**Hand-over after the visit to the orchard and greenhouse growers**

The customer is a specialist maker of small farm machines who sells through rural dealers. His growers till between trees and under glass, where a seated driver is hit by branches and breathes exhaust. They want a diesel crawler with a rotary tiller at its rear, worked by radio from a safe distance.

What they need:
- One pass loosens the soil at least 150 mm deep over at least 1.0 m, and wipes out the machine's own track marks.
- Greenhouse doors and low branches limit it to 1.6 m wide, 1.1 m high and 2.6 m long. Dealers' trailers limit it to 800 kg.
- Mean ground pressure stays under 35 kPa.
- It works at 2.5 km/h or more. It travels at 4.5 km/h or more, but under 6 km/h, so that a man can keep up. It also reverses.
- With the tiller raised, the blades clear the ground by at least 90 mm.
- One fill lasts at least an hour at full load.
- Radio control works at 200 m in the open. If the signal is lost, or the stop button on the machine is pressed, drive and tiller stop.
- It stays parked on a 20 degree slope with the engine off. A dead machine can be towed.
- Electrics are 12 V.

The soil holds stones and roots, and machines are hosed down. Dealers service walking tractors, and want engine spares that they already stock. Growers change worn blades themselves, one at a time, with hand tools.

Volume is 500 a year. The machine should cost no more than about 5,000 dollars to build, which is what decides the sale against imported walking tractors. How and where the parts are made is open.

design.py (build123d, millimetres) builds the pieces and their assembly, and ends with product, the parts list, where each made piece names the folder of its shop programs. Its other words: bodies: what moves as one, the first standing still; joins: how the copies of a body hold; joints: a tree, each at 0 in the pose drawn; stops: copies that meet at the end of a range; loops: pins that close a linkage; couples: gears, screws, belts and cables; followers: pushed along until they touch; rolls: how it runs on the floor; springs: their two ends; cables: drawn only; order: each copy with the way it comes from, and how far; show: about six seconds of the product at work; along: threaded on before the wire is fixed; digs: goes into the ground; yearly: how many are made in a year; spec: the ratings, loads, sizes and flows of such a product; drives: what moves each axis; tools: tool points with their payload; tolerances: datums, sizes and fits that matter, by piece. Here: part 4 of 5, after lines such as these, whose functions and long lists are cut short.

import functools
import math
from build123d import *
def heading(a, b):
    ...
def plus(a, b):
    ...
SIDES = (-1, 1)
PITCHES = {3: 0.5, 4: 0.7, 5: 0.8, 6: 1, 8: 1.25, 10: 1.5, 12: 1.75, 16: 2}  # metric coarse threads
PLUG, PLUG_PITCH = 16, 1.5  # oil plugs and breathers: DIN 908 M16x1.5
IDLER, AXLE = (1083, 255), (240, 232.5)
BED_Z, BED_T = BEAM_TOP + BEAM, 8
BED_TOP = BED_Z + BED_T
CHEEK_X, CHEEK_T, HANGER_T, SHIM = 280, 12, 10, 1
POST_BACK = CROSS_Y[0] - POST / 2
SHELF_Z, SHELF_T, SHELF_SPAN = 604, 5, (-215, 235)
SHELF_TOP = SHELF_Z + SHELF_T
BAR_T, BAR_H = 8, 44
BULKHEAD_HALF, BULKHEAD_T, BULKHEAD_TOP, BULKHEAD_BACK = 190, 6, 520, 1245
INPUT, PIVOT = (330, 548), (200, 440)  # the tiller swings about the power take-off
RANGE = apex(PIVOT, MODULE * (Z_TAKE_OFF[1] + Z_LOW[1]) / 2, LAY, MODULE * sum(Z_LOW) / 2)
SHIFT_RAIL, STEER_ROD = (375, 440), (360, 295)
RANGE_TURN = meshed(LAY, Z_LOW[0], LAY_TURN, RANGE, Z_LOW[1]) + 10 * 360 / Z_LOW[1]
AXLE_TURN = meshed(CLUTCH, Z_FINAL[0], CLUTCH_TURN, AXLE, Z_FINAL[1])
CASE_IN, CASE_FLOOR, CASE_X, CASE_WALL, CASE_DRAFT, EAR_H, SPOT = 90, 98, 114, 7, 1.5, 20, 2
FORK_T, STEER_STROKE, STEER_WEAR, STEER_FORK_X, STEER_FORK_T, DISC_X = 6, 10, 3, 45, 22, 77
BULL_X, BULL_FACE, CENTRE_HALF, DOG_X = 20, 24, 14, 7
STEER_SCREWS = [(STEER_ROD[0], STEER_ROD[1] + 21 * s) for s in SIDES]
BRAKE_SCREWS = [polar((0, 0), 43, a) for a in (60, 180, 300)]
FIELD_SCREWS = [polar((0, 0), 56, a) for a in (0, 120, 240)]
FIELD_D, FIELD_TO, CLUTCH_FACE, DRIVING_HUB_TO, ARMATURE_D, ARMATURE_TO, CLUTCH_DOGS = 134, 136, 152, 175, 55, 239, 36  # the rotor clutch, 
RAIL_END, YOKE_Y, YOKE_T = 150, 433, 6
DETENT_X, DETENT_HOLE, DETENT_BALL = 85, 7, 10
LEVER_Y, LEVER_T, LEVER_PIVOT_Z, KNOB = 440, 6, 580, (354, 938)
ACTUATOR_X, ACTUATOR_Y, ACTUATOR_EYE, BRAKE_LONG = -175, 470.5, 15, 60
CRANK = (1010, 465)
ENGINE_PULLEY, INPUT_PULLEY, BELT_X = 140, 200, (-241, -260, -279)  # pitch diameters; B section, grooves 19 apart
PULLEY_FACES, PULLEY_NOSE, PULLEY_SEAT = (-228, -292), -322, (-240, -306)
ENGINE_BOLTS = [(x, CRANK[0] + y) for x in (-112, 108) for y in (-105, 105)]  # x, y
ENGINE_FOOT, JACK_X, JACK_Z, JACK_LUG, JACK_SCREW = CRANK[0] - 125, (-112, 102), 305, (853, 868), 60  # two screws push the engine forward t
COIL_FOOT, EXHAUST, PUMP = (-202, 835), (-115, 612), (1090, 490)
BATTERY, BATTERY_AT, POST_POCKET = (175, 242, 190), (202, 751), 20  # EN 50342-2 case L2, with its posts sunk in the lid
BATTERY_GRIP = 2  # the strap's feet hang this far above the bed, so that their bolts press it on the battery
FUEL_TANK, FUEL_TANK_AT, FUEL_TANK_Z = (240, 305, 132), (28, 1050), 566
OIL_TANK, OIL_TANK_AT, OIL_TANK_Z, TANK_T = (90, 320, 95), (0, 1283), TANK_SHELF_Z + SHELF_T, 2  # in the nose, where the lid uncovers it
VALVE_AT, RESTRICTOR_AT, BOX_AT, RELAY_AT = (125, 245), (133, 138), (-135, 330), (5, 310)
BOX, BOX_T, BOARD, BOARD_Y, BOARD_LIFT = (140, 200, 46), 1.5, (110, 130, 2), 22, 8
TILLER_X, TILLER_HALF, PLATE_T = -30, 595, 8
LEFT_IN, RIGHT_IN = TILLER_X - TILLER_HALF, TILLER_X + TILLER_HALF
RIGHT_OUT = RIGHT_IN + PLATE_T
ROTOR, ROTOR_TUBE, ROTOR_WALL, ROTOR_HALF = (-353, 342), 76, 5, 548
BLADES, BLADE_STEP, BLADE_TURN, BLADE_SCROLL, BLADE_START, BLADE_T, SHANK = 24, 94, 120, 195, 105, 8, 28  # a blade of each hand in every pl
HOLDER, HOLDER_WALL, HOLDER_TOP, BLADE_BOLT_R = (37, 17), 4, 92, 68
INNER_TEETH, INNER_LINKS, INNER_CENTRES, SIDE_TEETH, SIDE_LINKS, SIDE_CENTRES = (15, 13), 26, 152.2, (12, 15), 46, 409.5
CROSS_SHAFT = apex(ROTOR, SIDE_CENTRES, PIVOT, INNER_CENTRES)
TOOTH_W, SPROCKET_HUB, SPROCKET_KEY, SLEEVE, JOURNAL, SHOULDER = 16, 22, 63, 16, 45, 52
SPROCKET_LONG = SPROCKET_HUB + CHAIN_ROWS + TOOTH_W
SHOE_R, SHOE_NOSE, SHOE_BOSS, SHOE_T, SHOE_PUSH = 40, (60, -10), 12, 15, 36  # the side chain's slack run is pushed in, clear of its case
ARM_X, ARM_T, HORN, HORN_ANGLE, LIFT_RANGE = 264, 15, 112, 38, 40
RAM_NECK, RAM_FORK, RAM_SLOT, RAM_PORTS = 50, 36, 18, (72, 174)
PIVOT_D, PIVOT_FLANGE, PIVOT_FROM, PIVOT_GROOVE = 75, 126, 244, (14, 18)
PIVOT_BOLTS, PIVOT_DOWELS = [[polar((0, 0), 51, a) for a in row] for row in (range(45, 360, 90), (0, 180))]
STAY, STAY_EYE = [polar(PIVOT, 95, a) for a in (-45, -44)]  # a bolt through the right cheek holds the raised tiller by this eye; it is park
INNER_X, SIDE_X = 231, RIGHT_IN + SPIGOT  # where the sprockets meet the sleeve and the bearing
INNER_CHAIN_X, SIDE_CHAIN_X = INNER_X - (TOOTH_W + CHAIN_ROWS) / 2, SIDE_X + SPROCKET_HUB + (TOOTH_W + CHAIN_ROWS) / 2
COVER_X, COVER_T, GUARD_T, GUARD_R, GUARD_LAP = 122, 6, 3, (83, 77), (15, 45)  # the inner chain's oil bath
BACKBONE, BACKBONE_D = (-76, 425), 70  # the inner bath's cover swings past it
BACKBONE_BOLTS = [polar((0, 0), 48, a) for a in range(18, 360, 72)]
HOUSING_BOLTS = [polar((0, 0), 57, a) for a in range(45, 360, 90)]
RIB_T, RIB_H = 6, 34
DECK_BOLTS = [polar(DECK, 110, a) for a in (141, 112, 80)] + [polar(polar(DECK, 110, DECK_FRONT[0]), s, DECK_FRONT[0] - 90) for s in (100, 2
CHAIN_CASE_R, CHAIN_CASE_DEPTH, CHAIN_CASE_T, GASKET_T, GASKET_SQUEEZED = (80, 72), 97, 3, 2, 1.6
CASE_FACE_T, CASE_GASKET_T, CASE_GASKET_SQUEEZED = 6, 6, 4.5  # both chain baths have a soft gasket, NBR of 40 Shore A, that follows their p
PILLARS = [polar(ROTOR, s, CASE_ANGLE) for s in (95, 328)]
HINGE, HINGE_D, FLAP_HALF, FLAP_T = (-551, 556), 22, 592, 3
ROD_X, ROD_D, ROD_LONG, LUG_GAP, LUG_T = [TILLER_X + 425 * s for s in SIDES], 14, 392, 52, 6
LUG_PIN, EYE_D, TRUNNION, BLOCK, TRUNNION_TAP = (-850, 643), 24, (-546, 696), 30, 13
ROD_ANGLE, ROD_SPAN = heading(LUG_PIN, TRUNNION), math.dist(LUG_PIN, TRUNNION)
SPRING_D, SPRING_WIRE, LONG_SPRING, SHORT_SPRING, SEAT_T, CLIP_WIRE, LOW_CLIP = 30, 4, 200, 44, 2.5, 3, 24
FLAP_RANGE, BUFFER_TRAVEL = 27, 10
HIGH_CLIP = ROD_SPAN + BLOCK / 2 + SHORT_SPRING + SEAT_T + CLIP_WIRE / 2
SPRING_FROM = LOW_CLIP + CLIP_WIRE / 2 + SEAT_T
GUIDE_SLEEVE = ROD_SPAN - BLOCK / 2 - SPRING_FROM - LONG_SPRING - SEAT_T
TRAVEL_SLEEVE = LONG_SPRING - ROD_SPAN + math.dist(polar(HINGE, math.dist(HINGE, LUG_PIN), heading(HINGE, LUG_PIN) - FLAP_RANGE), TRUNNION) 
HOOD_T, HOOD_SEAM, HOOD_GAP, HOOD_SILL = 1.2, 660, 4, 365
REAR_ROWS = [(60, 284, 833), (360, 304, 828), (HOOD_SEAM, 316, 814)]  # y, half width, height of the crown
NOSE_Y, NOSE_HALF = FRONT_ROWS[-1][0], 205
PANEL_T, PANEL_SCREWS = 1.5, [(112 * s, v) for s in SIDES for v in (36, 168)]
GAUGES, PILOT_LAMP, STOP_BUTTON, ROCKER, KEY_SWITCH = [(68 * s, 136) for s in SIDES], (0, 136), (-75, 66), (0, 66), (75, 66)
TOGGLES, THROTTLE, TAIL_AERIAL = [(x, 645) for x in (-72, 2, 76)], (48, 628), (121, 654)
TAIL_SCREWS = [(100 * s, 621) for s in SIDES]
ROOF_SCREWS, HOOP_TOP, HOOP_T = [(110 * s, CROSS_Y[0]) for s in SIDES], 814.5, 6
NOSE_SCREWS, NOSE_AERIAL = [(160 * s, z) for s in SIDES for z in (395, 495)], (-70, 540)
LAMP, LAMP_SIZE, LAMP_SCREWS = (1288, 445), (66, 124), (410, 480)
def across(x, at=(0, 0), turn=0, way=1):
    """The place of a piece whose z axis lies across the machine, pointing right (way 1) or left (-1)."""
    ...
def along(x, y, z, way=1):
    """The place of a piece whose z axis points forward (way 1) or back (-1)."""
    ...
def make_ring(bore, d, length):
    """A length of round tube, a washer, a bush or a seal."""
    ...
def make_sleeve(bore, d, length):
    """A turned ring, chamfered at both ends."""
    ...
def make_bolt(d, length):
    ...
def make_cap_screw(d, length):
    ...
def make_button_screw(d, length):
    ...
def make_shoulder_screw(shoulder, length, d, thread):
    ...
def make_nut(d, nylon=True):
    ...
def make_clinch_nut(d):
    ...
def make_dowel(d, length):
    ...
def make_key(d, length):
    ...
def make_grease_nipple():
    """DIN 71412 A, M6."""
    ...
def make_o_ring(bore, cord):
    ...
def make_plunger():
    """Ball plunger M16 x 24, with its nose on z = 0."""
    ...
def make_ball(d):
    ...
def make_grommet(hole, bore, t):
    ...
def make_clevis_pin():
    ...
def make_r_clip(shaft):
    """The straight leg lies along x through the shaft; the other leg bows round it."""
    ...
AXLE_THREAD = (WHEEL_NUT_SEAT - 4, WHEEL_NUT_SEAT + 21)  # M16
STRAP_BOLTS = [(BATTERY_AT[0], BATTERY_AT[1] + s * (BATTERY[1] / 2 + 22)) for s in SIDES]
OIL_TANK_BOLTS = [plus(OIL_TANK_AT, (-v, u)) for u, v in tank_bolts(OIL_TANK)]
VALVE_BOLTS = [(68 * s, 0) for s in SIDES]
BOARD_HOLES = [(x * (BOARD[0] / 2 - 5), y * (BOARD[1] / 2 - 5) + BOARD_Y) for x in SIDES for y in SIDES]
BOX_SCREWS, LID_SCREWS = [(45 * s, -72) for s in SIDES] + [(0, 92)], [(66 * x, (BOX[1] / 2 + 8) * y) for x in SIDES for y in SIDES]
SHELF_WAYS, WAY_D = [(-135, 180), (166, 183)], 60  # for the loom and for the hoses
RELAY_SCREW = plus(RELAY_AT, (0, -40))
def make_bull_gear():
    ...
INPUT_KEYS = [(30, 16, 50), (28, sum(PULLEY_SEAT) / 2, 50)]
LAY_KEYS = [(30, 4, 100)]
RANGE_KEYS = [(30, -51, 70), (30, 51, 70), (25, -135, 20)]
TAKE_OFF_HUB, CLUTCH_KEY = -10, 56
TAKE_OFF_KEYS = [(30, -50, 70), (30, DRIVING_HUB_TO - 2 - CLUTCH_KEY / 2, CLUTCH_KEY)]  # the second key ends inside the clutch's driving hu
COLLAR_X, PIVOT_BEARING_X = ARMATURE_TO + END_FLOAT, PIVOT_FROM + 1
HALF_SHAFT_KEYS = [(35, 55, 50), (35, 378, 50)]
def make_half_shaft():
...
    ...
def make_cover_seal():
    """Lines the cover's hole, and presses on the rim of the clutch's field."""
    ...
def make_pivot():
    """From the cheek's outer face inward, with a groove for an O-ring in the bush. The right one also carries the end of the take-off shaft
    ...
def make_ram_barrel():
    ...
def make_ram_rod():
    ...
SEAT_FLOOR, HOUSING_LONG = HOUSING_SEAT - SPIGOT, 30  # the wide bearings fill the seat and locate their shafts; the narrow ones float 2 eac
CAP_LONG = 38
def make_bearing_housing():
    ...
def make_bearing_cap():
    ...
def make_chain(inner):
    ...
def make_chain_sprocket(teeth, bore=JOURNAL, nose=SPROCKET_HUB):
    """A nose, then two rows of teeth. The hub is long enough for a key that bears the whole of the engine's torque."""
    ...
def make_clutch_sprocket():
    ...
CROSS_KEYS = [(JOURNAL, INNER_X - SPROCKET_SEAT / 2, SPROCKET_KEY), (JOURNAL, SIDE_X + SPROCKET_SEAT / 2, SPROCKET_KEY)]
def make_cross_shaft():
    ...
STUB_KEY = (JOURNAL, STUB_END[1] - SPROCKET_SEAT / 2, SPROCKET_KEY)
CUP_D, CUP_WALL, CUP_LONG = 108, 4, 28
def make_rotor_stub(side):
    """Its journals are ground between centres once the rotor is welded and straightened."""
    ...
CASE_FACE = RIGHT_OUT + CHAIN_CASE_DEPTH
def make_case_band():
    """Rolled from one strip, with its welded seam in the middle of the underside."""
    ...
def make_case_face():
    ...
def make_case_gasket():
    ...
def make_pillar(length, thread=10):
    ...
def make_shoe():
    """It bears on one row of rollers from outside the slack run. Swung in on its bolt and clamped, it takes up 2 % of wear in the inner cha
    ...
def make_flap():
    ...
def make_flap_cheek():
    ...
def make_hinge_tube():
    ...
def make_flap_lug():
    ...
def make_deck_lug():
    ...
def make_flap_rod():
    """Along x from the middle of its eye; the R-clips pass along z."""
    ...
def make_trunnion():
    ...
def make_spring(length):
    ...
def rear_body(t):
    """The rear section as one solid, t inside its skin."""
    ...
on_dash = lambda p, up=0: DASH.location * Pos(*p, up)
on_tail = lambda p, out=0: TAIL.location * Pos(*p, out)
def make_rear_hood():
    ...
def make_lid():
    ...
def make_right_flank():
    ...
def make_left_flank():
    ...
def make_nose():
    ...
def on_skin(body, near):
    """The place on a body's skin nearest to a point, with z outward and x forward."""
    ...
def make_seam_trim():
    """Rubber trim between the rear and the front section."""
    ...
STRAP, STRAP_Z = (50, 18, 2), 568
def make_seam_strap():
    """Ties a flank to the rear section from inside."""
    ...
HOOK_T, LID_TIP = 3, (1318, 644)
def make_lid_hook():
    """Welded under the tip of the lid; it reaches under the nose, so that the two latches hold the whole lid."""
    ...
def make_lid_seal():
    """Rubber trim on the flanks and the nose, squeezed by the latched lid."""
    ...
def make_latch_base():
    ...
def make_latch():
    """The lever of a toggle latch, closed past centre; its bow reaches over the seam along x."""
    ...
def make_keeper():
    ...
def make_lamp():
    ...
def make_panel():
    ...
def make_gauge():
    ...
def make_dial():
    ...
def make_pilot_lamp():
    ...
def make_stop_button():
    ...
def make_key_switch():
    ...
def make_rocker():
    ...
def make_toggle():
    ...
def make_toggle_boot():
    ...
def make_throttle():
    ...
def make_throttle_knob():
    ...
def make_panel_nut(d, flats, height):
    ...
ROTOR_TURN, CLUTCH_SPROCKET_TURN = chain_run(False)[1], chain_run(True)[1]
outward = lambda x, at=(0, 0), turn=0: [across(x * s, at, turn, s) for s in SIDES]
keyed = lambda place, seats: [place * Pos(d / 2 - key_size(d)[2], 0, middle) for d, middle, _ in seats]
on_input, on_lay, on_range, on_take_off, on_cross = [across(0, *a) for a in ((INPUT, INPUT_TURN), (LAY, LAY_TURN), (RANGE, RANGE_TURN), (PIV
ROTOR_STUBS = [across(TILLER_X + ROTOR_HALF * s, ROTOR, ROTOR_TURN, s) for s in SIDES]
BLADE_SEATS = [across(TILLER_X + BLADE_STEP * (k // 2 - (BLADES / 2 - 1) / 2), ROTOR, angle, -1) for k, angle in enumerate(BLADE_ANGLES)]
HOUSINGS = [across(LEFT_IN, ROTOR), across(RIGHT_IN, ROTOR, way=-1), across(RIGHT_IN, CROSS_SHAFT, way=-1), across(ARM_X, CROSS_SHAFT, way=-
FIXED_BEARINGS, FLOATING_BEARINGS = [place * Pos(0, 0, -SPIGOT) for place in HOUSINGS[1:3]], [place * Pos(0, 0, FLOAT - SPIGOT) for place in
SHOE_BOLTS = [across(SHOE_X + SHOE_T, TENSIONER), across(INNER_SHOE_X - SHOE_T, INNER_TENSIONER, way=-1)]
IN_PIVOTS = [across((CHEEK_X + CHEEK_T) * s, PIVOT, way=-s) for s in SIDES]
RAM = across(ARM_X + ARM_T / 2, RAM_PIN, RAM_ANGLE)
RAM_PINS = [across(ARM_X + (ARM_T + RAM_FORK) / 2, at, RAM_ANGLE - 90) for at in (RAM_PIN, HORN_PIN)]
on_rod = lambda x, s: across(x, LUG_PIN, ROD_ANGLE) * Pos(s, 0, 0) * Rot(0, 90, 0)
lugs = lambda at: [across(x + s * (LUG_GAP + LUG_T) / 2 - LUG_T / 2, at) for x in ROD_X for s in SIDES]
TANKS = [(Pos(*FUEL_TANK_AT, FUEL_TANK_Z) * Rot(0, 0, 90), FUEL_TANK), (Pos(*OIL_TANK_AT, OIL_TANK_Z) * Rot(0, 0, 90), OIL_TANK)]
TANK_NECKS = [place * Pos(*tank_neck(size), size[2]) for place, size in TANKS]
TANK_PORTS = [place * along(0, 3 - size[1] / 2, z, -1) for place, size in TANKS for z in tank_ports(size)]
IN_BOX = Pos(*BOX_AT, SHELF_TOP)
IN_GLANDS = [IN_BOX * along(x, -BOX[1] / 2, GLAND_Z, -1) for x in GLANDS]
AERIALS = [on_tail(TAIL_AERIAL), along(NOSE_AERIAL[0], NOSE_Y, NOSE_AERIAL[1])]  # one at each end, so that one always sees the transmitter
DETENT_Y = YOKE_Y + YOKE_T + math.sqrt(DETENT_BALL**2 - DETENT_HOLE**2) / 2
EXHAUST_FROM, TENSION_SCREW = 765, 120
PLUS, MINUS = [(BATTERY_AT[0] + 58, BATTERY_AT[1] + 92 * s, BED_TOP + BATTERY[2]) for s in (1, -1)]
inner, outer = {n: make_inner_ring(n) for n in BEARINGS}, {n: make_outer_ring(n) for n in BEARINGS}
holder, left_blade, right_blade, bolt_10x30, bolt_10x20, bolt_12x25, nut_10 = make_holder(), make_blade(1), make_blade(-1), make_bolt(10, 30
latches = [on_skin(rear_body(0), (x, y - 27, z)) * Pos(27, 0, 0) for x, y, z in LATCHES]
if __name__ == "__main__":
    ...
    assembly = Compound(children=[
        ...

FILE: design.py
        *[across((STEER_FORK_X + 0.2) * s, STEER_ROD, way=-s) * make_cap_screw(8, 35) for s in SIDES],  # Fork screw
        *[place * make_steering_cylinder() for place in outward(CASE_X, STEER_ROD)],  # Steering cylinder
        *[place * make_steering_piston() for place in outward(CASE_X, STEER_ROD)],  # Steering piston
        *[across((CASE_X + STEER_BODY) * s, p, way=s) * make_cap_screw(6, 60) for s in SIDES for p in STEER_SCREWS],  # Cylinder screw
        *[place * make_half_shaft() for place in outward(0, AXLE, AXLE_TURN)],  # Half shaft
        *[place * make_bull_gear() for place in outward(BULL_X, AXLE, AXLE_TURN)],  # Bull gear
        keyed(on_range, RANGE_KEYS)[2] * make_key(25, 20),  # Brake key-1
        keyed(on_lay, LAY_KEYS)[0] * make_key(30, 100),  # Layshaft key-1
        *[place * make_key(30, 50) for place in keyed(on_input, INPUT_KEYS)],  # Input key
        *[place * make_key(30, 70) for place in keyed(on_range, RANGE_KEYS[:2]) + keyed(on_take_off, TAKE_OFF_KEYS[:1])],  # Feather key
        keyed(on_take_off, TAKE_OFF_KEYS)[1] * make_key(30, CLUTCH_KEY),  # Clutch key-1
        *[place * make_key(35, 50) for shaft in outward(0, AXLE, AXLE_TURN) for place in keyed(shaft, HALF_SHAFT_KEYS)],  # Axle key
        across(0, SHIFT_RAIL) * make_shift_rail(),  # Shift rail-1
        *[place * make_shift_fork() for place in outward(FORK_X, SHIFT_RAIL, heading(SHIFT_RAIL, RANGE))],  # Shift fork
        Pos(0, 0, SHIFT_RAIL[1]) * make_yoke(),  # Yoke-1
        across(RAIL_END + YOKE_T, SHIFT_RAIL) * make_cap_screw(8, 20),  # Yoke screw-1
        along(DETENT_X, YOKE_Y + YOKE_T + 0.3, SHIFT_RAIL[1], -1) * make_plunger(),  # Detent plunger-1
        Pos(DETENT_X, DETENT_Y, SHIFT_RAIL[1]) * make_ball(DETENT_BALL),  # Detent ball-1
        along(0, ACTUATOR_Y + ACTUATOR_EYE / 2, SHIFT_RAIL[1]) * make_cap_screw(6, 45),  # Rod end screw-1
        along(0, YOKE_Y + YOKE_T, SHIFT_RAIL[1]) * make_ring(6.3, 10, ACTUATOR_Y - ACTUATOR_EYE / 2 - YOKE_Y - YOKE_T),  # Yoke sleeve-1
        along(0, LEVER_Y + LEVER_T, LEVER_PIVOT_Z, -1) * make_lever(),  # Shift lever-1
        along(0, POST_BACK - BAR_T - 8, LEVER_PIVOT_Z, -1) * make_shoulder_screw(10, 8, 8, 10),  # Lever pivot-1
        Pos() * make_stalk(),  # Stalk-1
        Pos(0, *KNOB) * make_ball_knob(),  # Ball knob-1
        Pos(0, *KNOB) * make_knob_collar(),  # Knob collar-1
        across(ACTUATOR_X, (ACTUATOR_Y, SHIFT_RAIL[1]), 90) * make_actuator_case(),  # Shift actuator-1
        across(ACTUATOR_X, (ACTUATOR_Y, SHIFT_RAIL[1]), 90) * make_actuator_rod(),  # Shift actuator rod-1
        along(ACTUATOR_X, ACTUATOR_Y + ACTUATOR_EYE / 2, SHIFT_RAIL[1]) * make_cap_screw(6, 25),  # Actuator screw-1
        across(-CASE_X, RANGE, way=-1) * make_brake_body(),  # Parking brake-1
        across(-CASE_X, RANGE, RANGE_TURN, -1) * make_brake_disc(),  # Parking brake disc-1
        *[across(-CASE_X - BRAKE_LONG, plus(RANGE, p), way=-1) * make_cap_screw(6, 70) for p in BRAKE_SCREWS],  # Brake screw
        across(0, PIVOT) * make_clutch_field(),  # Rotor clutch field-1
        on_take_off * make_clutch_rotor(),  # Rotor clutch hub-1
        on_take_off * make_clutch_armature(),  # Rotor clutch armature-1
        *[across(x, PIVOT) * make_ring(30, 34.04, ARMATURE_BUSH) for x in ARMATURE_BUSHES],  # Armature bush
        *[across(FIELD_TO - 7, plus(PIVOT, p)) * make_cap_screw(6, 25) for p in FIELD_SCREWS],  # Field screw
        across(ARMATURE_TO, PIVOT, CLUTCH_SPROCKET_TURN, -1) * make_clutch_sprocket(),  # Clutch sprocket-1
        across(COLLAR_X, PIVOT) * make_clutch_collar(),  # Clutch collar-1
        across(PIVOT_BEARING_X, PIVOT) * inner[6305],  # Pivot bearing inner ring-1
        across(PIVOT_BEARING_X, PIVOT) * outer[6305],  # Pivot bearing outer ring-1

        Pos() * make_engine(),  # Engine-1
        across(0, CRANK) * make_flywheel(),  # Flywheel-1
        Pos() * make_radiator(),  # Radiator-1
        across(FAN_FROM, FAN, way=-1) * make_fan(),  # Radiator fan-1
        Pos() * make_silencer(),  # Silencer-1
        Pos() * make_air_cleaner(),  # Air cleaner-1
        Pos() * make_fuel_filter(),  # Fuel filter-1
        Pos(*EXHAUST, EXHAUST_FROM) * make_exhaust_pipe(),  # Exhaust pipe-1
        Pos(*EXHAUST, EXHAUST_FROM + EXHAUST_LONG) * make_exhaust_bend(),  # Exhaust bend-1
        Pos(*EXHAUST, EXHAUST_FROM) * make_exhaust_clamp(),  # Exhaust clamp-1
        *[Pos(*p, BED_Z - 2.5) * make_ring(13, 24, 2.5) for p in ENGINE_BOLTS],  # Engine washer
        *[Location((*p, BED_Z - 2.5), (180, 0, 0)) * make_bolt(12, 30) for p in ENGINE_BOLTS],  # Engine bolt
        *[along(x, ENGINE_FOOT - JACK_SCREW, JACK_Z, -1) * make_bolt(10, JACK_SCREW) for x in JACK_X],  # Jack screw
        *[along(x, JACK_LUG[0], JACK_Z, -1) * make_nut(10, False) for x in JACK_X],  # Jack nut
        across(PULLEY_FACES[0], CRANK, way=-1) * make_clutch_pulley(),  # Drive clutch pulley-1
        Pos() * make_clutch_coil(),  # Drive clutch coil-1
        Pos(*COIL_FOOT, BED_TOP + 5) * make_bolt(8, 16),  # Coil bolt-1
        *[across(x) * make_belt() for x in BELT_X],  # Belt
        across(110, PUMP) * make_pump(),  # Pump-1
        *[across(122, plus(PUMP, (0, 40 * s))) * make_cap_screw(8, 25) for s in SIDES],  # Pump screw
        TANKS[0][0] * make_tank_shell(FUEL_TANK),  # Fuel tank shell-1
        TANKS[0][0] * make_tank_base(FUEL_TANK),  # Fuel tank base-1
        TANKS[1][0] * make_tank_shell(OIL_TANK),  # Oil tank shell-1
        TANKS[1][0] * make_tank_base(OIL_TANK),  # Oil tank base-1
        *[place * make_ring(36, 42, 20) for place in TANK_NECKS],  # Filler neck
        *[place * make_tank_cap() for place in TANK_NECKS],  # Filler cap
        *[place * make_hose_tail() for place in TANK_PORTS],  # Hose tail
        *[Pos(*p, FUEL_TANK_Z + TANK_T) * make_bolt(6, 10) for p in FUEL_TANK_BOLTS],  # Fuel tank bolt
        *[Pos(*p, OIL_TANK_Z + TANK_T) * make_button_screw(5, 8) for p in OIL_TANK_BOLTS],  # Oil tank screw
        Pos(*VALVE_AT, SHELF_TOP) * make_valve_block(),  # Valve block-1
        *[Pos(*plus(VALVE_AT, p), SHELF_TOP + 8) * make_cap_screw(5, 16) for p in VALVE_BOLTS],  # Valve screw
        Pos(*RESTRICTOR_AT, SHELF_Z) * make_restrictor(),  # Lowering valve-1
        Pos(*RESTRICTOR_AT, SHELF_Z) * make_restrictor_knob(),  # Lowering knob-1
        Pos(*RESTRICTOR_AT, SHELF_TOP) * make_cap_screw(6, 16),  # Lowering valve screw-1
        Pos(*BATTERY_AT, BED_TOP) * make_battery(),  # Battery-1
        Pos(*BATTERY_AT, BED_TOP) * make_battery_strap(),  # Battery strap-1
        *[Pos(*p, BED_TOP + BATTERY_GRIP + 2) * make_bolt(8, 12) for p in STRAP_BOLTS],  # Strap bolt
        Pos(PLUS) * Pos(0, 0, -18) * make_main_fuse(),  # Main fuse-1
        Pos(*RELAY_AT, SHELF_TOP) * make_relay_box(),  # Relay box-1
        Pos(*RELAY_SCREW, SHELF_TOP + 2) * make_button_screw(5, 8),  # Relay screw-1
        *[Pos(*p, SHELF_Z) * make_grommet(WAY_D, WAY_D - 6, SHELF_T) for p in SHELF_WAYS],  # Shelf grommet
        IN_BOX * make_box_tray(),  # Control box-1
        IN_BOX * Pos(0, 0, BOX_LID_Z) * make_box_lid(),  # Control box lid-1
        IN_BOX * Pos(0, 0, BOX_LID_Z) * make_box_gasket(),  # Box gasket-1
        *[place * make_gland() for place in IN_GLANDS],  # Cable gland
        *[place * Pos(0, 0, -BOX_T - 6) * make_panel_nut(25, 32, 6) for place in IN_GLANDS],  # Gland nut
        *[IN_BOX * Pos(*p) * make_ring(5.3, 8, BOX_LID_Z) for p in LID_SCREWS],  # Box lid spacer
        *[IN_BOX * Pos(*p, BOX_LID_Z + BOX_T) * make_cap_screw(5, 55) for p in LID_SCREWS],  # Box lid screw
        *[IN_BOX * Pos(*p, BOX_T) * make_button_screw(5, 8) for p in BOX_SCREWS],  # Box screw
        *[IN_BOX * Pos(*p) * make_ring(3, 4.2, BOARD_LIFT) for p in BOARD_HOLES],  # Standoff

        IN_BOX * Pos(0, BOARD_Y, BOARD_LIFT) * make_board(),  # Control board-1
        *[IN_BOX * Pos(*p, BOARD_LIFT + BOARD[2]) * make_cap_screw(3, 6) for p in BOARD_HOLES],  # Board screw
        IN_BOX * Pos(*RECEIVER_AT, BOX_T) * make_receiver(),  # Receiver-1

        across(LEFT_IN - PLATE_T) * make_side_plate(-1),  # Left side plate-1
        across(RIGHT_IN) * make_side_plate(1),  # Right side plate-1
        across(LEFT_IN + 2, BACKBONE) * make_ring(BACKBONE_D - 10, BACKBONE_D, 2 * TILLER_HALF - 2),  # Backbone-1
        across(LEFT_IN, BACKBONE) * make_backbone_flange(),  # Backbone flange-1
        *[across(LEFT_IN - PLATE_T, plus(BACKBONE, p), way=-1) * bolt_10x20 for p in BACKBONE_BOLTS],  # Backbone bolt
        across(-ARM_X - ARM_T) * make_arm(-1),  # Left arm-1
        across(ARM_X) * make_arm(1),  # Right arm-1
        across(GUARD_X) * make_chain_guard(),  # Chain guard-1
        across(GUARD_X) * make_guard_cap(),  # Guard cap-1
        *[place * make_button_screw(5, 8) for place in LAP_SCREWS],  # Guard cap screw
        across(COVER_X) * make_guard_cover(),  # Guard cover-1
        across(COVER_X + COVER_T) * make_guard_gasket(),  # Guard gasket-1
        across(COVER_X, PIVOT) * make_cover_seal(),  # Cover seal-1
        *[across(COVER_X, p, way=-1) * make_bolt(8, 150) for p in COVER_BOLTS],  # Cover bolt
        across(ARM_X + ARM_T, FRONT_BOLT) * make_cap_screw(8, 160),  # Cover screw-1
        *[place * make_ring(PIVOT_D, PIVOT_D + 5, ARM_T) for place in outward(ARM_X, PIVOT)],  # Pivot bush
        *[place * make_pivot() for place in IN_PIVOTS],  # Pivot
        *[place * Pos(0, 0, sum(PIVOT_GROOVE) / 2) * make_o_ring(70, 3) for place in IN_PIVOTS],  # Pivot O-ring
        *[place * Pos(*p, -8) * make_dowel(8, 20) for place in IN_PIVOTS for p in PIVOT_DOWELS],  # Pivot dowel
        *[place * Pos(*p) * bolt_10x20 for place in outward(CHEEK_X + CHEEK_T + 8, PIVOT) for p in PIVOT_BOLTS],  # Pivot screw
        across(-CHEEK_X - CHEEK_T, STAY, way=-1) * make_bolt(16, 30),  # Stay bolt-1
        RAM * make_ram_barrel(),  # Lift cylinder-1
        RAM * make_ram_rod(),  # Lift cylinder rod-1
        *[place * make_clevis_pin() for place in RAM_PINS],  # Clevis pin
        *[place * Pos(0, 0, -RAM_FORK - 2) * make_r_clip(20) for place in RAM_PINS],  # Clevis clip
        *[place * make_bearing_housing() for place in HOUSINGS],  # Bearing housing
        *[place * inner[22209] for place in FIXED_BEARINGS],  # Roller bearing inner ring
        *[place * outer[22209] for place in FIXED_BEARINGS],  # Roller bearing outer ring
        *[place * inner[6209] for place in FLOATING_BEARINGS],  # Floating bearing inner ring
        *[place * outer[6209] for place in FLOATING_BEARINGS],  # Floating bearing outer ring
        *[place * Pos(0, 0, z) * make_ring(SHOULDER, ARM_BORE, 8) for place, z in zip(HOUSINGS, 3 * [HOUSING_LONG - 8.5] + [-ARM_T])],  # Housing seal
        *[place * Location((*p, -PLATE_T), (180, 0, 0)) * bolt_10x20 for place in HOUSINGS[1:3] for p in HOUSING_BOLTS],  # Housing bolt
        *[place * Location((*p, -grip), (180, 0, 0)) * bolt_10x30 for place, grip in ((HOUSINGS[0], PLATE_T + 9), (HOUSINGS[3], ARM_T)) for p in HOUSING_BOLTS],  # Long housing bolt
        across(LEFT_IN - PLATE_T, ROTOR, way=-1) * make_bearing_cap(),  # Bearing cap-1
        across(LEFT_IN - PLATE_T - CAP_LONG, ROTOR, way=-1) * make_grease_nipple(),  # Grease nipple-1
        on_cross * make_cross_shaft(),  # Cross shaft-1
        across(INNER_X, CROSS_SHAFT) * make_sleeve(JOURNAL, 56, SLEEVE),  # Sprocket sleeve-1
        *[place * make_chain_sprocket(INNER_TEETH[0]) for place in (across(INNER_X - SPROCKET_LONG, CROSS_SHAFT), across(SIDE_X, ROTOR, ROTOR_TURN))],  # Large sprocket
        across(SIDE_X, CROSS_SHAFT) * make_chain_sprocket(SIDE_TEETH[0]),  # Small sprocket-1
        *[place * make_key(JOURNAL, SPROCKET_KEY) for place in keyed(on_cross, CROSS_KEYS) + keyed(ROTOR_STUBS[1], [STUB_KEY])],  # Sprocket key
        across(INNER_CHAIN_X) * make_chain(True),  # Inner chain-1
        across(SIDE_CHAIN_X) * make_chain(False),  # Side chain-1
        across(RIGHT_OUT) * make_case_gasket(),  # Chain case gasket-1
        across(RIGHT_OUT + CASE_GASKET_SQUEEZED) * make_case_band(),  # Chain case band-1
        across(CASE_FACE) * make_case_face(),  # Chain case face-1
        *[across(RIGHT_OUT, p) * make_pillar(CHAIN_CASE_DEPTH) for p in PILLARS],  # Pillar
        *[across(CASE_FACE + CASE_FACE_T, p) * bolt_10x20 for p in PILLARS],  # Chain case bolt
        across(RIGHT_OUT, TENSIONER) * make_pillar(SHOE_X - RIGHT_OUT, 12),  # Tensioner pillar-1
        across(ARM_X, INNER_TENSIONER, way=-1) * make_pillar(ARM_X - INNER_SHOE_X, 12),  # Inner tensioner pillar-1
        *[place * make_shoe() for place in (across(SHOE_X, TENSIONER, TENSIONER_TURN), across(INNER_SHOE_X - SHOE_T, INNER_TENSIONER, INNER_TENSIONER_TURN))],  # Tensioner shoe
        *[place * make_ring(13, 19.5, 2) for place in SHOE_BOLTS],  # Tensioner washer
        *[place * Pos(0, 0, 2) * make_bolt(12, 30) for place in SHOE_BOLTS],  # Tensioner bolt
        across(TILLER_X - ROTOR_HALF, ROTOR) * make_ring(ROTOR_TUBE - 2 * ROTOR_WALL, ROTOR_TUBE, 2 * ROTOR_HALF),  # Rotor tube-1
        ROTOR_STUBS[0] * make_rotor_stub(-1),  # Left rotor stub-1
        ROTOR_STUBS[1] * make_rotor_stub(1),  # Right rotor stub-1
        *[place * make_ring(CUP_D - 2 * CUP_WALL, CUP_D, CUP_LONG) for place in ROTOR_STUBS],  # Grass cup
        *[place * holder for place in BLADE_SEATS],  # Blade holder
        *[place * left_blade for place in BLADE_SEATS[1::2]],  # Left blade
        *[place * right_blade for place in BLADE_SEATS[::2]],  # Right blade
        *[place * Pos(BLADE_BOLT_R, 0, HOLDER[1] / 2) * bolt_10x30 for place in BLADE_SEATS],  # Blade bolt
        *[place * Location((BLADE_BOLT_R, 0, -HOLDER[1] / 2), (180, 0, 0)) * nut_10 for place in BLADE_SEATS],  # Blade nut
        across(LEFT_IN) * make_deck(),  # Deck-1
        *[across(x) * make_deck_rib() for x in (LEFT_IN, RIGHT_IN - RIB_T)],  # Deck rib
        *[across(TILLER_X + (TILLER_HALF + PLATE_T) * s, p, way=s) * make_ring(10.5, 20, 2) for s in SIDES for p in DECK_BOLTS],  # Deck washer
        *[across(TILLER_X + (TILLER_HALF + PLATE_T + 2) * s, p, way=s) * bolt_10x30 for s in SIDES for p in DECK_BOLTS],  # Deck bolt
        *[across(TILLER_X + (TILLER_HALF - RIB_T) * s, p, way=-s) * nut_10 for s in SIDES for p in DECK_BOLTS],  # Deck nut
        *[place * make_deck_lug() for place in lugs(TRUNNION)],  # Deck lug
        across(TILLER_X, HINGE) * make_flap(),  # Flap-1
        across(TILLER_X, HINGE) * make_hinge_tube(),  # Hinge tube-1
        *[across(TILLER_X + (FLAP_HALF - 2) * s - 2, HINGE) * make_flap_cheek() for s in SIDES],  # Flap cheek
        *[place * make_flap_lug() for place in lugs(LUG_PIN)],  # Flap lug
        *[across(TILLER_X + (TILLER_HALF + 9.5) * s, HINGE, way=s) * make_shoulder_screw(16, 10, 12, 18) for s in SIDES],  # Hinge screw
        *[across(x, LUG_PIN, ROD_ANGLE) * make_flap_rod() for x in ROD_X],  # Flap rod
        *[across(x - (LUG_GAP - 1) / 2, LUG_PIN) * make_ring(16.4, EYE_D, LUG_GAP - 1) for x in ROD_X],  # Rod eye
        *[across(x - LUG_GAP / 2, LUG_PIN) * make_ring(12.2, 16, LUG_GAP) for x in ROD_X],  # Eye sleeve
        *[across(x + LUG_GAP / 2 + LUG_T, LUG_PIN) * make_bolt(12, 80) for x in ROD_X],  # Eye bolt
        *[across(x - LUG_GAP / 2 - LUG_T, LUG_PIN, way=-1) * make_nut(12) for x in ROD_X],  # Eye nut
        *[across(x, TRUNNION, ROD_ANGLE) * make_trunnion() for x in ROD_X],  # Trunnion
        *[across(x + (LUG_GAP / 2 + 7.5) * s, TRUNNION, way=s) * make_shoulder_screw(10, 8, 8, 10) for x in ROD_X for s in SIDES],  # Trunnion screw
        *[on_rod(x, ROD_SPAN - BLOCK / 2 - GUIDE_SLEEVE) * make_ring(15, 21, GUIDE_SLEEVE) for x in ROD_X],  # Guide sleeve
        *[on_rod(x, ROD_SPAN + BLOCK / 2) * make_ring(15, 21, SHORT_SPRING - BUFFER_TRAVEL) for x in ROD_X],  # Stop sleeve
        *[on_rod(x, SPRING_FROM) * make_ring(15, 21, TRAVEL_SLEEVE) for x in ROD_X],  # Travel sleeve
        *[on_rod(x, SPRING_FROM) * make_spring(LONG_SPRING) for x in ROD_X],  # Flap spring
        *[on_rod(x, ROD_SPAN + BLOCK / 2) * make_spring(SHORT_SPRING) for x in ROD_X],  # Buffer spring
        *[on_rod(x, s) * make_ring(15, 28, SEAT_T) for x in ROD_X for s in (SPRING_FROM - SEAT_T, SPRING_FROM + LONG_SPRING, HIGH_CLIP - CLIP_WIRE / 2 - SEAT_T)],  # Spring washer
        *[on_rod(x, s) * make_r_clip(ROD_D) for x in ROD_X for s in (LOW_CLIP, HIGH_CLIP)],  # Rod clip

        Pos() * make_rear_hood(),  # Rear hood-1
        Pos() * make_left_flank(),  # Left flank-1
        Pos() * make_right_flank(),  # Right flank-1
        Pos() * make_nose(),  # Nose-1
        Pos() * make_lid(),  # Lid-1
        Pos() * make_seam_trim(),  # Seam trim-1
        Pos() * make_lid_seal(),  # Lid seal-1
        *[on_skin(rear_body(HOOD_T), (REAR_ROWS[-1][1] * s, HOOD_SEAM - 5, STRAP_Z)) * Pos(5, 0, -STRAP[2]) * make_seam_strap() for s in SIDES],  # Seam strap
        across(-HOOK_T / 2) * make_lid_hook(),  # Lid hook-1
        *[place * make_latch_base() for place in latches],  # Latch base
        *[place * make_latch() for place in latches],  # Latch lever
        *[place * Pos(0, 0, -0.15) * make_keeper() for place in latches],  # Latch keeper
        *[Pos(*p, HOOP_TOP + z) * make_ring(6, 16, 3) for p in ROOF_SCREWS for z in (0, 3 + HOOD_T)],  # Hood washer
        *[Pos(*p, HOOP_TOP + 6 + HOOD_T) * make_button_screw(6, 16) for p in ROOF_SCREWS],  # Roof screw
        *[on_tail(p) * make_button_screw(5, 8) for p in TAIL_SCREWS],  # Tail screw
        *[along(x, NOSE_Y, z) * make_button_screw(6, 8) for x, z in NOSE_SCREWS],  # Nose screw
        *[Location((BULKHEAD_HALF * s, *LAMP), (0, 90 - 90 * s, 0)) * make_lamp() for s in SIDES],  # Lamp
        *[across((BULKHEAD_HALF - BULKHEAD_T) * s, (LAMP[0], z), way=-s) * make_cap_screw(6, 16) for s in SIDES for z in LAMP_SCREWS],  # Lamp screw
        on_dash((0, 0)) * make_panel(),  # Gauge panel-1
        *[on_dash(p, -HOOD_T) * Rot(180, 0, 0) * make_clinch_nut(5) for p in PANEL_SCREWS],  # Panel nut
        *[on_dash(p, PANEL_T) * make_button_screw(5, 8) for p in PANEL_SCREWS],  # Panel screw
        *[on_dash(p, PANEL_T) * make_gauge() for p in GAUGES],  # Gauge
        *[on_dash(p, PANEL_T) * make_dial() for p in GAUGES],  # Gauge dial
        *[on_dash(p, -8) * make_panel_nut(52, 60, 8) for p in GAUGES],  # Gauge ring nut
        on_dash(PILOT_LAMP, PANEL_T) * make_pilot_lamp(),  # Pilot lamp-1
        on_dash(STOP_BUTTON, PANEL_T) * make_stop_button(),  # Stop button-1
        on_dash(KEY_SWITCH, PANEL_T) * make_key_switch(),  # Key switch-1
        *[on_dash(p, -5) * make_panel_nut(22, 26, 5) for p in (PILOT_LAMP, STOP_BUTTON, KEY_SWITCH)],  # Switch nut
        on_dash(ROCKER, PANEL_T) * make_rocker(),  # Rocker switch-1
        *[on_tail(p) * make_toggle() for p in TOGGLES],  # Toggle switch
        *[on_tail(p) * make_toggle_boot() for p in TOGGLES],  # Toggle boot
        on_tail(THROTTLE) * make_throttle(),  # Throttle potentiometer-1
        on_tail(THROTTLE) * make_panel_nut(10, 13, 2.5),  # Throttle nut-1
        on_tail(THROTTLE) * make_throttle_knob(),  # Throttle knob-1
        *[place * make_aerial() for place in AERIALS],  # Aerial
        *[place * Pos(0, 0, -HOOD_T - 5) * make_panel_nut(22, 26, 5) for place in AERIALS],  # Aerial nut
    ])


# ================================================================ The product
def c(name, *numbers):
    """The names of copies: these numbers, or the first."""
    return [f"{name}-{n}" for n in numbers or (1,)]


def n(name, last, first=1, step=1):
    return c(name, *range(first, last + 1, step))


def one(*names):
    return [f"{name}-1" for name in names]


def made(material, finish, *names):
    return {name: {"folder": name.lower().replace(" ", "_").replace("-", "_"), "material": material, "finish": finish} for name in names}


def standard(sizes):
    return {name: {"bought": size} for size, names in sizes.items() for name in names.split(", ")}


def bought(what, material, finish, grams, **more):
    return {"bought": what, "material": material, "finish": finish, "grams": grams, **more}


def thread(d, start, end, male=False, pitch=None):
    return {"male": male, "d": d, "pitch": pitch or PITCHES[d], "from": list(start), "to": list(end)}


def shoulder_screw(shoulder, length, d, long, grams):
    return bought(f"shoulder screw {shoulder} x {length}, M{d} x {long}", "steel", ZINC, grams, threads=[thread(d, (0, 0, -length), (0, 0, -length - long), True)])


def bearing(name, what, grams):
    return {f"{name} inner ring": bought(what, "bearing steel", "steel", round(0.3 * grams)), f"{name} outer ring": bought(what, "bearing steel", "steel", round(0.7 * grams))}


def seal(size, grams):
    return bought(f"DIN 3760 double-lip shaft seal {size} NBR", "rubber NBR", "black rubber", grams)


BLACK, RED, BLUE, ZINC, STEEL, SOIL = "#14161a paint", "#e0202a paint", "#3d8fd0 paint", "zinc steel", "steel", "#6e6256 paint"
ENGINE = "diesel engine, single-cylinder motor 18 kW at 2200 rpm, electric start, 12 V 420 W generator, throttle and stop solenoids, 120 W radiator fan on a thermostat"
DRIVE_CLUTCH, ROTOR_CLUTCH = "electromagnetic clutch pulley 3 x B 140, 12 V 60 W, 200 N m", "tooth clutch of 630 N m"
BRAKE, ACTUATOR = "spring-applied multi-disc brake 12 V 25 W, 40 N m, with hand release", "back-drivable ball screw linear actuator 12 V 36 W, 250 N, stroke 50, with potentiometer"
STEERING, LIFT = "hydraulic block cylinder 28 / 16, stroke 13, spring return", "hydraulic cylinder 40 / 25, stroke 80, 16 MPa"
KNOB_UNIT, PLUNGER = "press-on ball knob 38 with collar and tolerance ring, for a 16 mm rod", "sprung detent M16 x 24 with a 10 mm ball, 50 to 110 N"
GAUGE, LOWERING, LATCH, UCF = "52 mm gauge 12 V", "flow control valve G1/4 with knob", "weld-on toggle latch", "flange bearing unit UCF207"

pieces = {
    **made("mild steel S235", BLACK, "Track beam", "Idler guide", "Tension plate", "Rail", "Engine bed", "Gearbox hanger", "Cylinder post", "Post", "Lever bar", "Actuator lug", "Shelf", "Hoop", "Bulkhead",
           "Wheel hub", "Idler slide", "Exhaust pipe", "Battery strap", "Left side plate", "Right side plate", "Backbone", "Backbone flange", "Left arm", "Right arm", "Chain guard", "Chain case band",
           "Chain case face", "Pillar", "Tensioner pillar", "Rotor tube", "Grass cup", "Deck", "Deck rib", "Deck lug", "Flap", "Hinge tube", "Flap cheek", "Flap lug", "Flap rod", "Rod eye", "Trunnion",
           "Guide sleeve", "Stop sleeve", "Travel sleeve", "Jack lug", "Detent lug", "Tank shelf", "Inner tensioner pillar"),
    **made("mild steel S235", BLUE, "Guard cap", "Guard cover"),
    **made("mild steel S235", RED, "Seam strap", "Lid hook"),
    **made("structural steel S355", BLACK, "Cross tube", "Keel", "Cheek", "Yoke", "Shift lever", "Stalk", "Left rotor stub", "Right rotor stub", "Blade holder"),
    **made("steel DC01", BLACK, "Fuel tank shell", "Fuel tank base", "Oil tank shell", "Oil tank base"),
    **made("steel DC01", RED, "Rear hood", "Left flank", "Right flank", "Nose", "Lid", "Gauge panel"),
    **made("galvanised steel DX51D", ZINC, "Control box", "Control box lid"),
    **made("steel C45", STEEL, "Wheel axle", "Drive hub", "Layshaft spacer", "Clutch collar", "Sprocket sleeve", "Seal sleeve", "Shift rail", "Shift fork", "Steering fork", "Pivot"),
    **made("phosphor bronze", "bronze", "Brake ring"),
    **made("alloy steel 42CrMo4", SOIL, "Drive wheel"),
    **made("alloy steel 42CrMo4", STEEL, "Input shaft", "Take-off shaft", "Half shaft", "Cross shaft", "Clutch sprocket", "Large sprocket", "Small sprocket", "End washer", "Large end washer",
           "Clutch shaft", "Tensioner shoe"),
    **made("alloy steel 42CrMo4", "#8a7a68 steel", "Left blade", "Right blade"),
    **made("case-hardening steel 16MnCr5", STEEL, "Input gear", "Layshaft", "Low gear", "Lay gear", "High gear", "Range shaft", "Low sliding gear", "High sliding gear", "Take-off gear",
           "Centre gear", "Steering pinion", "Bull gear"),
    **made("cast iron", BLUE, "Left gearbox case", "Right gearbox case", "Input pulley"),
    **made("cast iron", BLACK, "Bearing housing", "Bearing cap"),
    **made("cast iron", SOIL, "Wheel"),
    **made("spring steel", ZINC, "Flap spring", "Buffer spring"),
    **made("rubber NBR", "black rubber", "Chain case gasket", "Guard gasket", "Box gasket"),
    **made("FR4", "green", "Control board"),
    **made("steel C45", STEEL, "Clutch spacer"),
    **made("mild steel S235", BLACK, "Beam end plate"),
    # Screws in tapped holes go in with thread locker, those that enter the gearbox with sealant; the stay bolt, which growers move, is only tightened.
    # Anaerobic flange sealant goes between the gearbox halves, and under the steering cylinders, the rotor clutch's field, the bearing housings and the bearing cap.
    **standard({
        "ISO7040 M16": "Wheel nut", "ISO4017 M16x120": "Tension screw", "ISO4017 M16x30": "Stay bolt", "ISO4032 M16": "Lock nut", "ISO4017 M12x35": "Drive wheel bolt", "ISO4017 M12x25": "Gearbox bolt",
        "ISO4017 M12x30": "Engine bolt, Flange bearing bolt, Tensioner bolt", "ISO7089 M12": "Engine washer, Flange bearing washer", "ISO4017 M12x80": "Eye bolt", "ISO7040 M12": "Eye nut",
        "ISO7089 M14": "Spring washer", "ISO4762 M10x25": "End screw", "ISO4017 M10x20": "Chain case bolt, Backbone bolt, Housing bolt, Pivot screw",
        "ISO4017 M10x30": "Long housing bolt, Blade bolt, Deck bolt", "ISO4017 M10x60": "Jack screw", "ISO4032 M10": "Jack nut", "ISO7040 M10": "Blade nut, Deck nut", "ISO7089 M10": "Deck washer",
        "ISO4762 M8x160": "Cover screw", "ISO4017 M8x150": "Cover bolt", "ISO4762 M8x40": "Case screw", "ISO4762 M8x35": "Fork screw", "ISO4762 M8x25": "Pump screw", "ISO4762 M8x20": "Yoke screw",
        "ISO4017 M8x16": "Coil bolt", "ISO4017 M8x12": "Strap bolt", "ISO2338 8x30": "Case dowel", "ISO2338 8x20": "Pivot dowel",
        "ISO4762 M6x70": "Brake screw", "ISO4762 M6x60": "Cylinder screw", "ISO4762 M6x45": "Rod end screw", "ISO4762 M6x25": "Actuator screw, Field screw", "ISO4762 M6x16": "Lowering valve screw, Lamp screw",
        "ISO4017 M6x10": "Fuel tank bolt", "ISO7380 M6x16": "Roof screw", "ISO7380 M6x8": "Nose screw", "ISO4762 M5x55": "Box lid screw", "ISO4762 M5x16": "Valve screw",
        "ISO7380 M5x8": "Oil tank screw, Box screw, Relay screw, Tail screw, Panel screw, Guard cap screw", "ISO4762 M3x6": "Board screw", "CLINCH M5": "Panel nut", "STANDOFF M3x8": "Standoff"}),
    **bearing("Wheel bearing", "ball bearing 6204-2RS", 110), **bearing("Small bearing", "ball bearing 6205-2RS", 130), **bearing("Pivot bearing", "ball bearing 6305-2RS", 230),
    **bearing("Shaft bearing", "ball bearing 6206", 200), **bearing("Heavy bearing", "ball bearing 6306", 350), **bearing("Large bearing", "ball bearing 6207-2RS", 290),
    **bearing("Roller bearing", "spherical roller bearing 22209, 45 x 85 x 23", 580), **bearing("Floating bearing", "ball bearing 6209-2RS, C3", 420),
    "Flange bearing housing": bought(UCF, "cast iron", BLACK, 1300), "Flange bearing inner ring": bought(UCF, "bearing steel", STEEL, 230),
    "Shaft seal": seal("30x47x7", 14), "Take-off seal": seal("36x47x7", 10), "Range shaft seal": seal("25x40x7", 10), "Axle seal": seal("40x55x7", 15), "Rail seal": seal("16x30x7", 7),
    "Housing seal": seal("52x72x8", 26), "Wheel seal": seal("30x47x7", 14), "Pivot O-ring": bought("O-ring 70 x 3 NBR", "rubber NBR", "black rubber", 2),
    **{name: bought(f"DIN 6885 parallel key A {size}", "steel", STEEL, grams) for name, size, grams in (
        ("Brake key", "8x7x20", 8), ("Input key", "8x7x50", 21), ("Clutch key", "8x7x56", 24), ("Feather key", "8x7x70", 30), ("Layshaft key", "8x7x100", 43), ("Axle key", "10x8x50", 30),
        ("Sprocket key", "14x9x63", 59))},
    "Lock washer": bought("DIN 25201 wedge-lock washer pair M10", "steel", ZINC, 2), "Eye sleeve": bought("spacer sleeve 16 x 12.2 x 52", "steel", ZINC, 34),
    "Tensioner washer": bought("DIN 25201 wedge-lock washer pair M12", "steel", ZINC, 3), "Exhaust clamp": bought("lap-joint exhaust band clamp 54 / 50", "stainless steel", "steel", 110),
    "Exhaust bend": bought("socket bend 54 x 2, radius 45, 60 degrees, cut on the slant", "steel", BLACK, 260),
    "Circlip": bought("DIN 471 circlip 25", "spring steel", "blackened steel", 2), "Hanger shim": bought("shim washer 13 x 24, chosen from 0.2 to 2 thick", "steel", ZINC, 2.5),
    "Clutch bush": bought("wrapped bush 25x28x12", "steel", "bronze", 11), "Pivot bush": bought("wrapped bush 75 x 80, cut to 15", "steel", "bronze", 70),
    "Armature bush": bought("wrapped bush 30x34x25", "steel", "bronze", 39),
    "Breather": bought("breather plug M16x1.5 with seal", "brass", "brass", 55, threads=[thread(PLUG, (0, 0, 0), (0, 0, -10.5), True, PLUG_PITCH)]),
    "Oil plug": bought("DIN 908 screw plug M16x1.5 with seal", "steel", ZINC, 25, threads=[thread(PLUG, (0, 0, 0), (0, 0, -10.5), True, PLUG_PITCH)]),
    "Grease nipple": bought("brass grease nipple M6, straight", "brass", "brass", 3.5, threads=[thread(6, (0, 0, 0), (0, 0, -5.5), True)]),
    "Detent plunger": bought(PLUNGER, "steel", "blackened steel", 29, threads=[thread(16, (0, 0, 0), (0, 0, -24), True)]), "Detent ball": bought(PLUNGER, "bearing steel", STEEL, 4),
    "Box lid spacer": bought(f"spacer tube 8 x 5.3, cut to {BOX_LID_Z:g}", "steel", ZINC, 10),
    "Yoke sleeve": bought("spacer sleeve 10 x 6.3 x 24", "steel", ZINC, 9), "Lever pivot": shoulder_screw(10, 8, 8, 10, 17),
    "Trunnion screw": shoulder_screw(10, 8, 8, 10, 17), "Hinge screw": shoulder_screw(16, 10, 12, 18, 66),
    "Clevis pin": bought("ISO 2341 clevis pin 20 x 45", "steel", ZINC, 130),
    "Clevis clip": bought("DIN 11024 R-clip 3", "spring steel", ZINC, 10, flexible=True), "Rod clip": bought("DIN 11024 R-clip 3, short", "spring steel", ZINC, 9, flexible=True),
    "Hub cap": bought("ribbed press-in hub cap 38", "LDPE", "#6e6256 plastic", 11),
    "Track": bought("endless rubber track 220 x 60 x 39 with steel cords and inserts", "rubber", "#3a3631 rubber", 27000),
    "Belt": bought("cogged V-belt BX73, 17 x 11, 1900 long, 6.6 kW here", "rubber", "black rubber", 350),
    "Inner chain": bought("duplex roller chain 16B-2, 26 links", "steel", "blackened steel", 3540), "Side chain": bought("duplex roller chain 16B-2, 46 links", "steel", "blackened steel", 6260),
    "Engine": bought(ENGINE, "cast iron", "#26282b paint", 132000, threads=[thread(12, (*p, BED_TOP), (*p, BED_TOP + 20)) for p in ENGINE_BOLTS] + [thread(6, (*p, FUEL_TANK_Z), (*p, FUEL_TANK_Z - 6)) for p in FUEL_TANK_BOLTS]
                     + [thread(8, (110, PUMP[0], PUMP[1] + 40 * s), (90, PUMP[0], PUMP[1] + 40 * s)) for s in SIDES]),
    "Flywheel": bought(ENGINE, "cast iron", BLUE, 36000, threads=[thread(10, (0, 0, PULLEY_FACES[1] + 11), (0, 0, PULLEY_FACES[1] + 40))]),
    "Radiator": bought(ENGINE, "aluminium", BLACK, 9000), "Silencer": bought(ENGINE, "steel", "blackened steel", 2500), "Air cleaner": bought(ENGINE, "steel", "#d8d2c0 paint", 2200),
    "Fuel filter": bought(ENGINE, "steel", "#e8b820 paint", 900), "Radiator fan": bought(ENGINE, "PA6", "black plastic", 1100),
    "Drive clutch pulley": bought(DRIVE_CLUTCH, "steel", "blackened steel", 6500), "Drive clutch coil": bought(DRIVE_CLUTCH, "steel", ZINC, 2300),
    "Rotor clutch field": bought(f"field coil 12 V 55 W for a {ROTOR_CLUTCH}", "steel", ZINC, 1700), "Rotor clutch hub": bought(f"driving half of a {ROTOR_CLUTCH}", "steel", STEEL, 1900),
    "Rotor clutch armature": bought(f"driven half of a {ROTOR_CLUTCH}, with springs and key", "steel", STEEL, 2200),
    "Cover seal": bought("rubber grommet 133 for a 138 hole in 6 plate", "rubber NBR", "black rubber", 17, flexible=True),

    "Parking brake": bought(BRAKE, "steel", BLACK, 2200), "Parking brake disc": bought(BRAKE, "steel", STEEL, 600),
    "Shift actuator": bought(ACTUATOR, "aluminium", "aluminium", 750), "Shift actuator rod": bought(ACTUATOR, "stainless steel", "chrome", 150),
    "Steering cylinder": bought(STEERING, "steel", ZINC, 620), "Steering piston": bought(STEERING, "steel", "chrome", 160, threads=[thread(8, (0, 0, STEER_ROD_END), (0, 0, STEER_ROD_END + 18))]),
    "Lift cylinder": bought(LIFT, "steel", BLACK, 2300), "Lift cylinder rod": bought(LIFT, "steel", "chrome", 1300),
    "Pump": bought("hydraulic gear pump 1.2 cm3, 16 MPa", "aluminium", "aluminium", 1300),
    "Valve block": bought("hydraulic valve block, open centre, four 12 V 20 W solenoids, 16 MPa relief, check and seat valve for a single-acting lift, 3.5 MPa reducer for the steering", "aluminium", "aluminium", 1900),
    "Lowering valve": bought(LOWERING, "steel", ZINC, 240, threads=[thread(6, (0, 0, 0), (0, 0, -16))]), "Lowering knob": bought(LOWERING, "PA6", "#f0c018 plastic", 45),
    "Filler neck": bought("weld-on filler neck M42x2", "steel", BLACK, 58, threads=[thread(42, (0, 0, 20), (0, 0, 6), True, 2)]),
    "Filler cap": bought("vented filler cap M42x2", "PA6", "black plastic", 20, threads=[thread(42, (0, 0, 8), (0, 0, 20), pitch=2)]),
    "Hose tail": bought("weld-on hose tail 10 x 25", "steel", BLACK, 22),
    "Battery": bought("lead-acid starter battery 12 V 60 Ah, case L2", "PP", "black plastic", 15000),
    "Receiver": bought("2.4 GHz diversity radio receiver, two aerial sockets, 10 channels, PPM, failsafe, 5 V 0.3 W, sold paired with its hand-held transmitter", "ABS", "black plastic", 20),
    "Aerial": bought("2.4 GHz dome aerial, IP67, M22 stud, with coaxial lead", "ABS", "black plastic", 25, threads=[thread(22, (0, 0, 0), (0, 0, -12), True, 1)]),
    "Aerial nut": bought("panel nut M22x1", "brass", "nickel", 8, threads=[thread(22, (0, 0, 0), (0, 0, 5), pitch=1)]),
    "Ball knob": bought(KNOB_UNIT, "PA6", "#d01c24 plastic", 29), "Knob collar": bought(KNOB_UNIT, "steel", "chrome", 6),
    "Latch base": bought(LATCH, "steel", ZINC, 15), "Latch lever": bought(LATCH, "steel", ZINC, 30), "Latch keeper": bought("weld-on keeper for a toggle latch", "steel", ZINC, 12),
    "Main fuse": bought("battery post clamp with a 30 A fuse", "PA6", "black plastic", 90), "Relay box": bought("relay box 12 V: 40 A relay, self-resetting 5 A and 25 A breakers and earth bar", "PA6", "black plastic", 110),
    "Shelf grommet": bought("rubber grommet 54 for a 60 hole in 5 plate", "rubber NBR", "black rubber", 8, flexible=True),
    "Cable gland": bought("cable gland M25x1.5, IP68, insert for four cables of 5 to 7", "PA6", "black plastic", 18, threads=[thread(25, (0, 0, 0), (0, 0, -9), True, 1.5)]),
    "Gland nut": bought("lock nut M25x1.5", "PA6", "black plastic", 3, threads=[thread(25, (0, 0, 0), (0, 0, 6), pitch=1.5)]),
    "Hood washer": bought("rubber washer 6 x 16 x 3 on a steel compression sleeve", "rubber EPDM", "black rubber", 1.5),
    "Seam trim": bought("heat-resistant trim 4 x 5, by the metre", "silicone", "black rubber", 24, flexible=True), "Lid seal": bought("rubber trim 5 x 5, by the metre", "rubber EPDM", "#701418 rubber", 40),
    "Lamp": bought("LED side lamp 12 V 6 W on a stand-off base", "PC", "#8a6a40 plastic", 320, threads=[thread(6, (0, 0, z - LAMP[1]), (16, 0, z - LAMP[1])) for z in LAMP_SCREWS]),
    "Gauge": bought(GAUGE, "ABS", "#2a2c30 plastic", 85, threads=[thread(52, (0, 0, -1), (0, 0, -25), True, 1.5)]), "Gauge dial": bought(GAUGE, "ABS", "#101216 plastic", 3),
    "Gauge ring nut": bought("ring nut M52x1.5", "PA6", "black plastic", 6, threads=[thread(52, (0, 0, 0), (0, 0, 8), pitch=1.5)]),
    "Pilot lamp": bought("22 mm LED pilot lamp 12 V 0.3 W", "PC", "#d01c24 plastic", 20, threads=[thread(22, (0, 0, 0), (0, 0, -14), True, 1)]),
    "Stop button": bought("22 mm emergency stop button, latching, 1 NC 10 A", "PA6", "#d8343c plastic", 45, threads=[thread(22, (0, 0, 0), (0, 0, -14), True, 1)]),
    "Key switch": bought("22 mm key switch off-on-start 12 V 30 A", "zinc", "chrome", 90, threads=[thread(22, (0, 0, 0), (0, 0, -14), True, 1)]),
    "Switch nut": bought("panel nut M22x1", "brass", "nickel", 8, threads=[thread(22, (0, 0, 0), (0, 0, 5), pitch=1)]),
    "Rocker switch": bought("snap-in rocker switch 12 V 20 A, cut-out 21 x 37", "PA6", "black plastic", 30),
    "Toggle switch": bought("toggle switch (on)-off-(on) 12 V 15 A, M12", "bakelite", "black plastic", 25, threads=[thread(12, (0, 0, 0), (0, 0, 9), True, 0.75)]),
    "Toggle boot": bought("sealing boot with nut M12x0.75", "PVC", "#d01c24 plastic", 4, threads=[thread(12, (0, 0, 0), (0, 0, 9), pitch=0.75)]),
    "Throttle potentiometer": bought("potentiometer 10 k, M10 bush, 6 mm shaft", "steel", ZINC, 25, threads=[thread(10, (0, 0, 0), (0, 0, 6), True, 0.75)]),
    "Throttle nut": bought("panel nut M10x0.75", "brass", "nickel", 1.5, threads=[thread(10, (0, 0, 0), (0, 0, 2.5), pitch=0.75)]),
    "Throttle knob": bought("push-on knob 26 for a 6 mm shaft", "ABS", "#c8ccd0 plastic", 8),
}
pieces["Wheel axle"]["threads"] = [thread(16, (0, 0, AXLE_THREAD[1] * s), (0, 0, (AXLE_THREAD[0] + 3.5) * s), True) for s in SIDES]

HANDS = {1: "left", 2: "right"}
WHEEL_NAMES = {5 * (k - 1) + i + 1: f"{hand} {what}" for k, hand in HANDS.items() for i, what in enumerate(("wheel 1", "wheel 2", "wheel 3", "wheel 4", "idler"))}
end_washer = lambda k: c("End washer", k) if k <= 6 else c("Large end washer", k - 6)
end = lambda *numbers: [copy for k in numbers for copy in end_washer(k)] + c("Lock washer", *numbers) + c("End screw", *numbers)
TILLER_WELDMENT = one("Right side plate", "Backbone", "Backbone flange", "Left arm", "Right arm", "Chain guard")

bodies = {
    "frame": one("Cross tube"),
    "crank": one("Flywheel", "Drive clutch pulley") + end(1),
    "input": one("Input shaft", "Input gear", "Input pulley") + n("Input key", 2) + c("Heavy bearing inner ring", 1) + c("Shaft bearing inner ring", 3) + end(2),
    "layshaft": one("Layshaft", "Low gear", "Lay gear", "High gear", "Layshaft spacer", "Layshaft key") + c("Heavy bearing inner ring", 2) + c("Shaft bearing inner ring", 4),
    "range shaft": one("Range shaft", "Parking brake disc", "Brake key") + n("Feather key", 2) + n("Small bearing inner ring", 2),
    "low slider": one("Low sliding gear"),
    "high slider": one("High sliding gear"),
    "shift rail": one("Shift rail", "Yoke", "Yoke screw", "Rod end screw", "Yoke sleeve", "Shift actuator rod") + n("Shift fork", 2),
    "lever": one("Shift lever", "Stalk", "Ball knob", "Knob collar"),
    "detent": one("Detent ball"),
    "centre gear": one("Centre gear", "Clutch bush"),
    "take-off": one("Take-off shaft", "Take-off gear", "Rotor clutch hub", "Clutch key", "Clutch spacer", "Clutch collar", "Pivot bearing inner ring") + c("Feather key", 3) + c("Shaft bearing inner ring", 1, 2),
    "armature": one("Rotor clutch armature", "Clutch sprocket") + n("Armature bush", 2),
    "tiller": TILLER_WELDMENT + one("Left side plate", "Bearing cap", "Grease nipple", "Inner chain", "Side chain", "Chain case gasket", "Chain case band", "Chain case face", "Tensioner pillar", "Deck")
    + one("Inner tensioner pillar", "Guard cap", "Guard cover", "Guard gasket", "Cover seal", "Cover screw") + n("Cover bolt", 3) + n("Guard cap screw", 4) + n("Oil plug", 6, 3) + n("Breather", 3, 2)
    + n("Tensioner shoe", 2) + n("Tensioner washer", 2) + n("Tensioner bolt", 2) + n("Roller bearing outer ring", 2) + n("Floating bearing outer ring", 2)
    + n("Backbone bolt", 5) + n("Pivot bush", 2) + n("Bearing housing", 4) + n("Housing seal", 4) + n("Housing bolt", 8) + n("Long housing bolt", 8) + n("Pillar", 2)
    + n("Chain case bolt", 2) + n("Deck rib", 2) + n("Deck washer", 12) + n("Deck bolt", 12) + n("Deck nut", 12) + n("Deck lug", 4) + c("Clevis pin", 2) + c("Clevis clip", 2),
    "cross shaft": one("Cross shaft", "Large sprocket", "Small sprocket", "Sprocket sleeve") + n("Sprocket key", 2) + c("Roller bearing inner ring", 2) + c("Floating bearing inner ring", 2) + end(7, 8),
    "rotor": one("Rotor tube", "Left rotor stub", "Right rotor stub", "Roller bearing inner ring", "Floating bearing inner ring") + n("Grass cup", 2) + n("Blade holder", BLADES)
    + n("Left blade", BLADES // 2) + n("Right blade", BLADES // 2) + n("Blade bolt", BLADES) + n("Blade nut", BLADES) + c("Large sprocket", 2) + c("Sprocket key", 3) + end(9, 10),
    "lift cylinder": one("Lift cylinder"),
    "lift rod": one("Lift cylinder rod"),
    "flap": one("Flap", "Hinge tube") + n("Flap cheek", 2) + n("Flap lug", 4) + n("Hinge screw", 2) + n("Eye sleeve", 2) + n("Eye bolt", 2) + n("Eye nut", 2),
    **{name: c("Wheel axle", k) + c("Hub cap", k) + [copy for part in ("Wheel", "Wheel nut", "Wheel bearing inner ring", "Seal sleeve") for copy in c(part, 2 * k - 1, 2 * k)] for k, name in WHEEL_NAMES.items()},
}
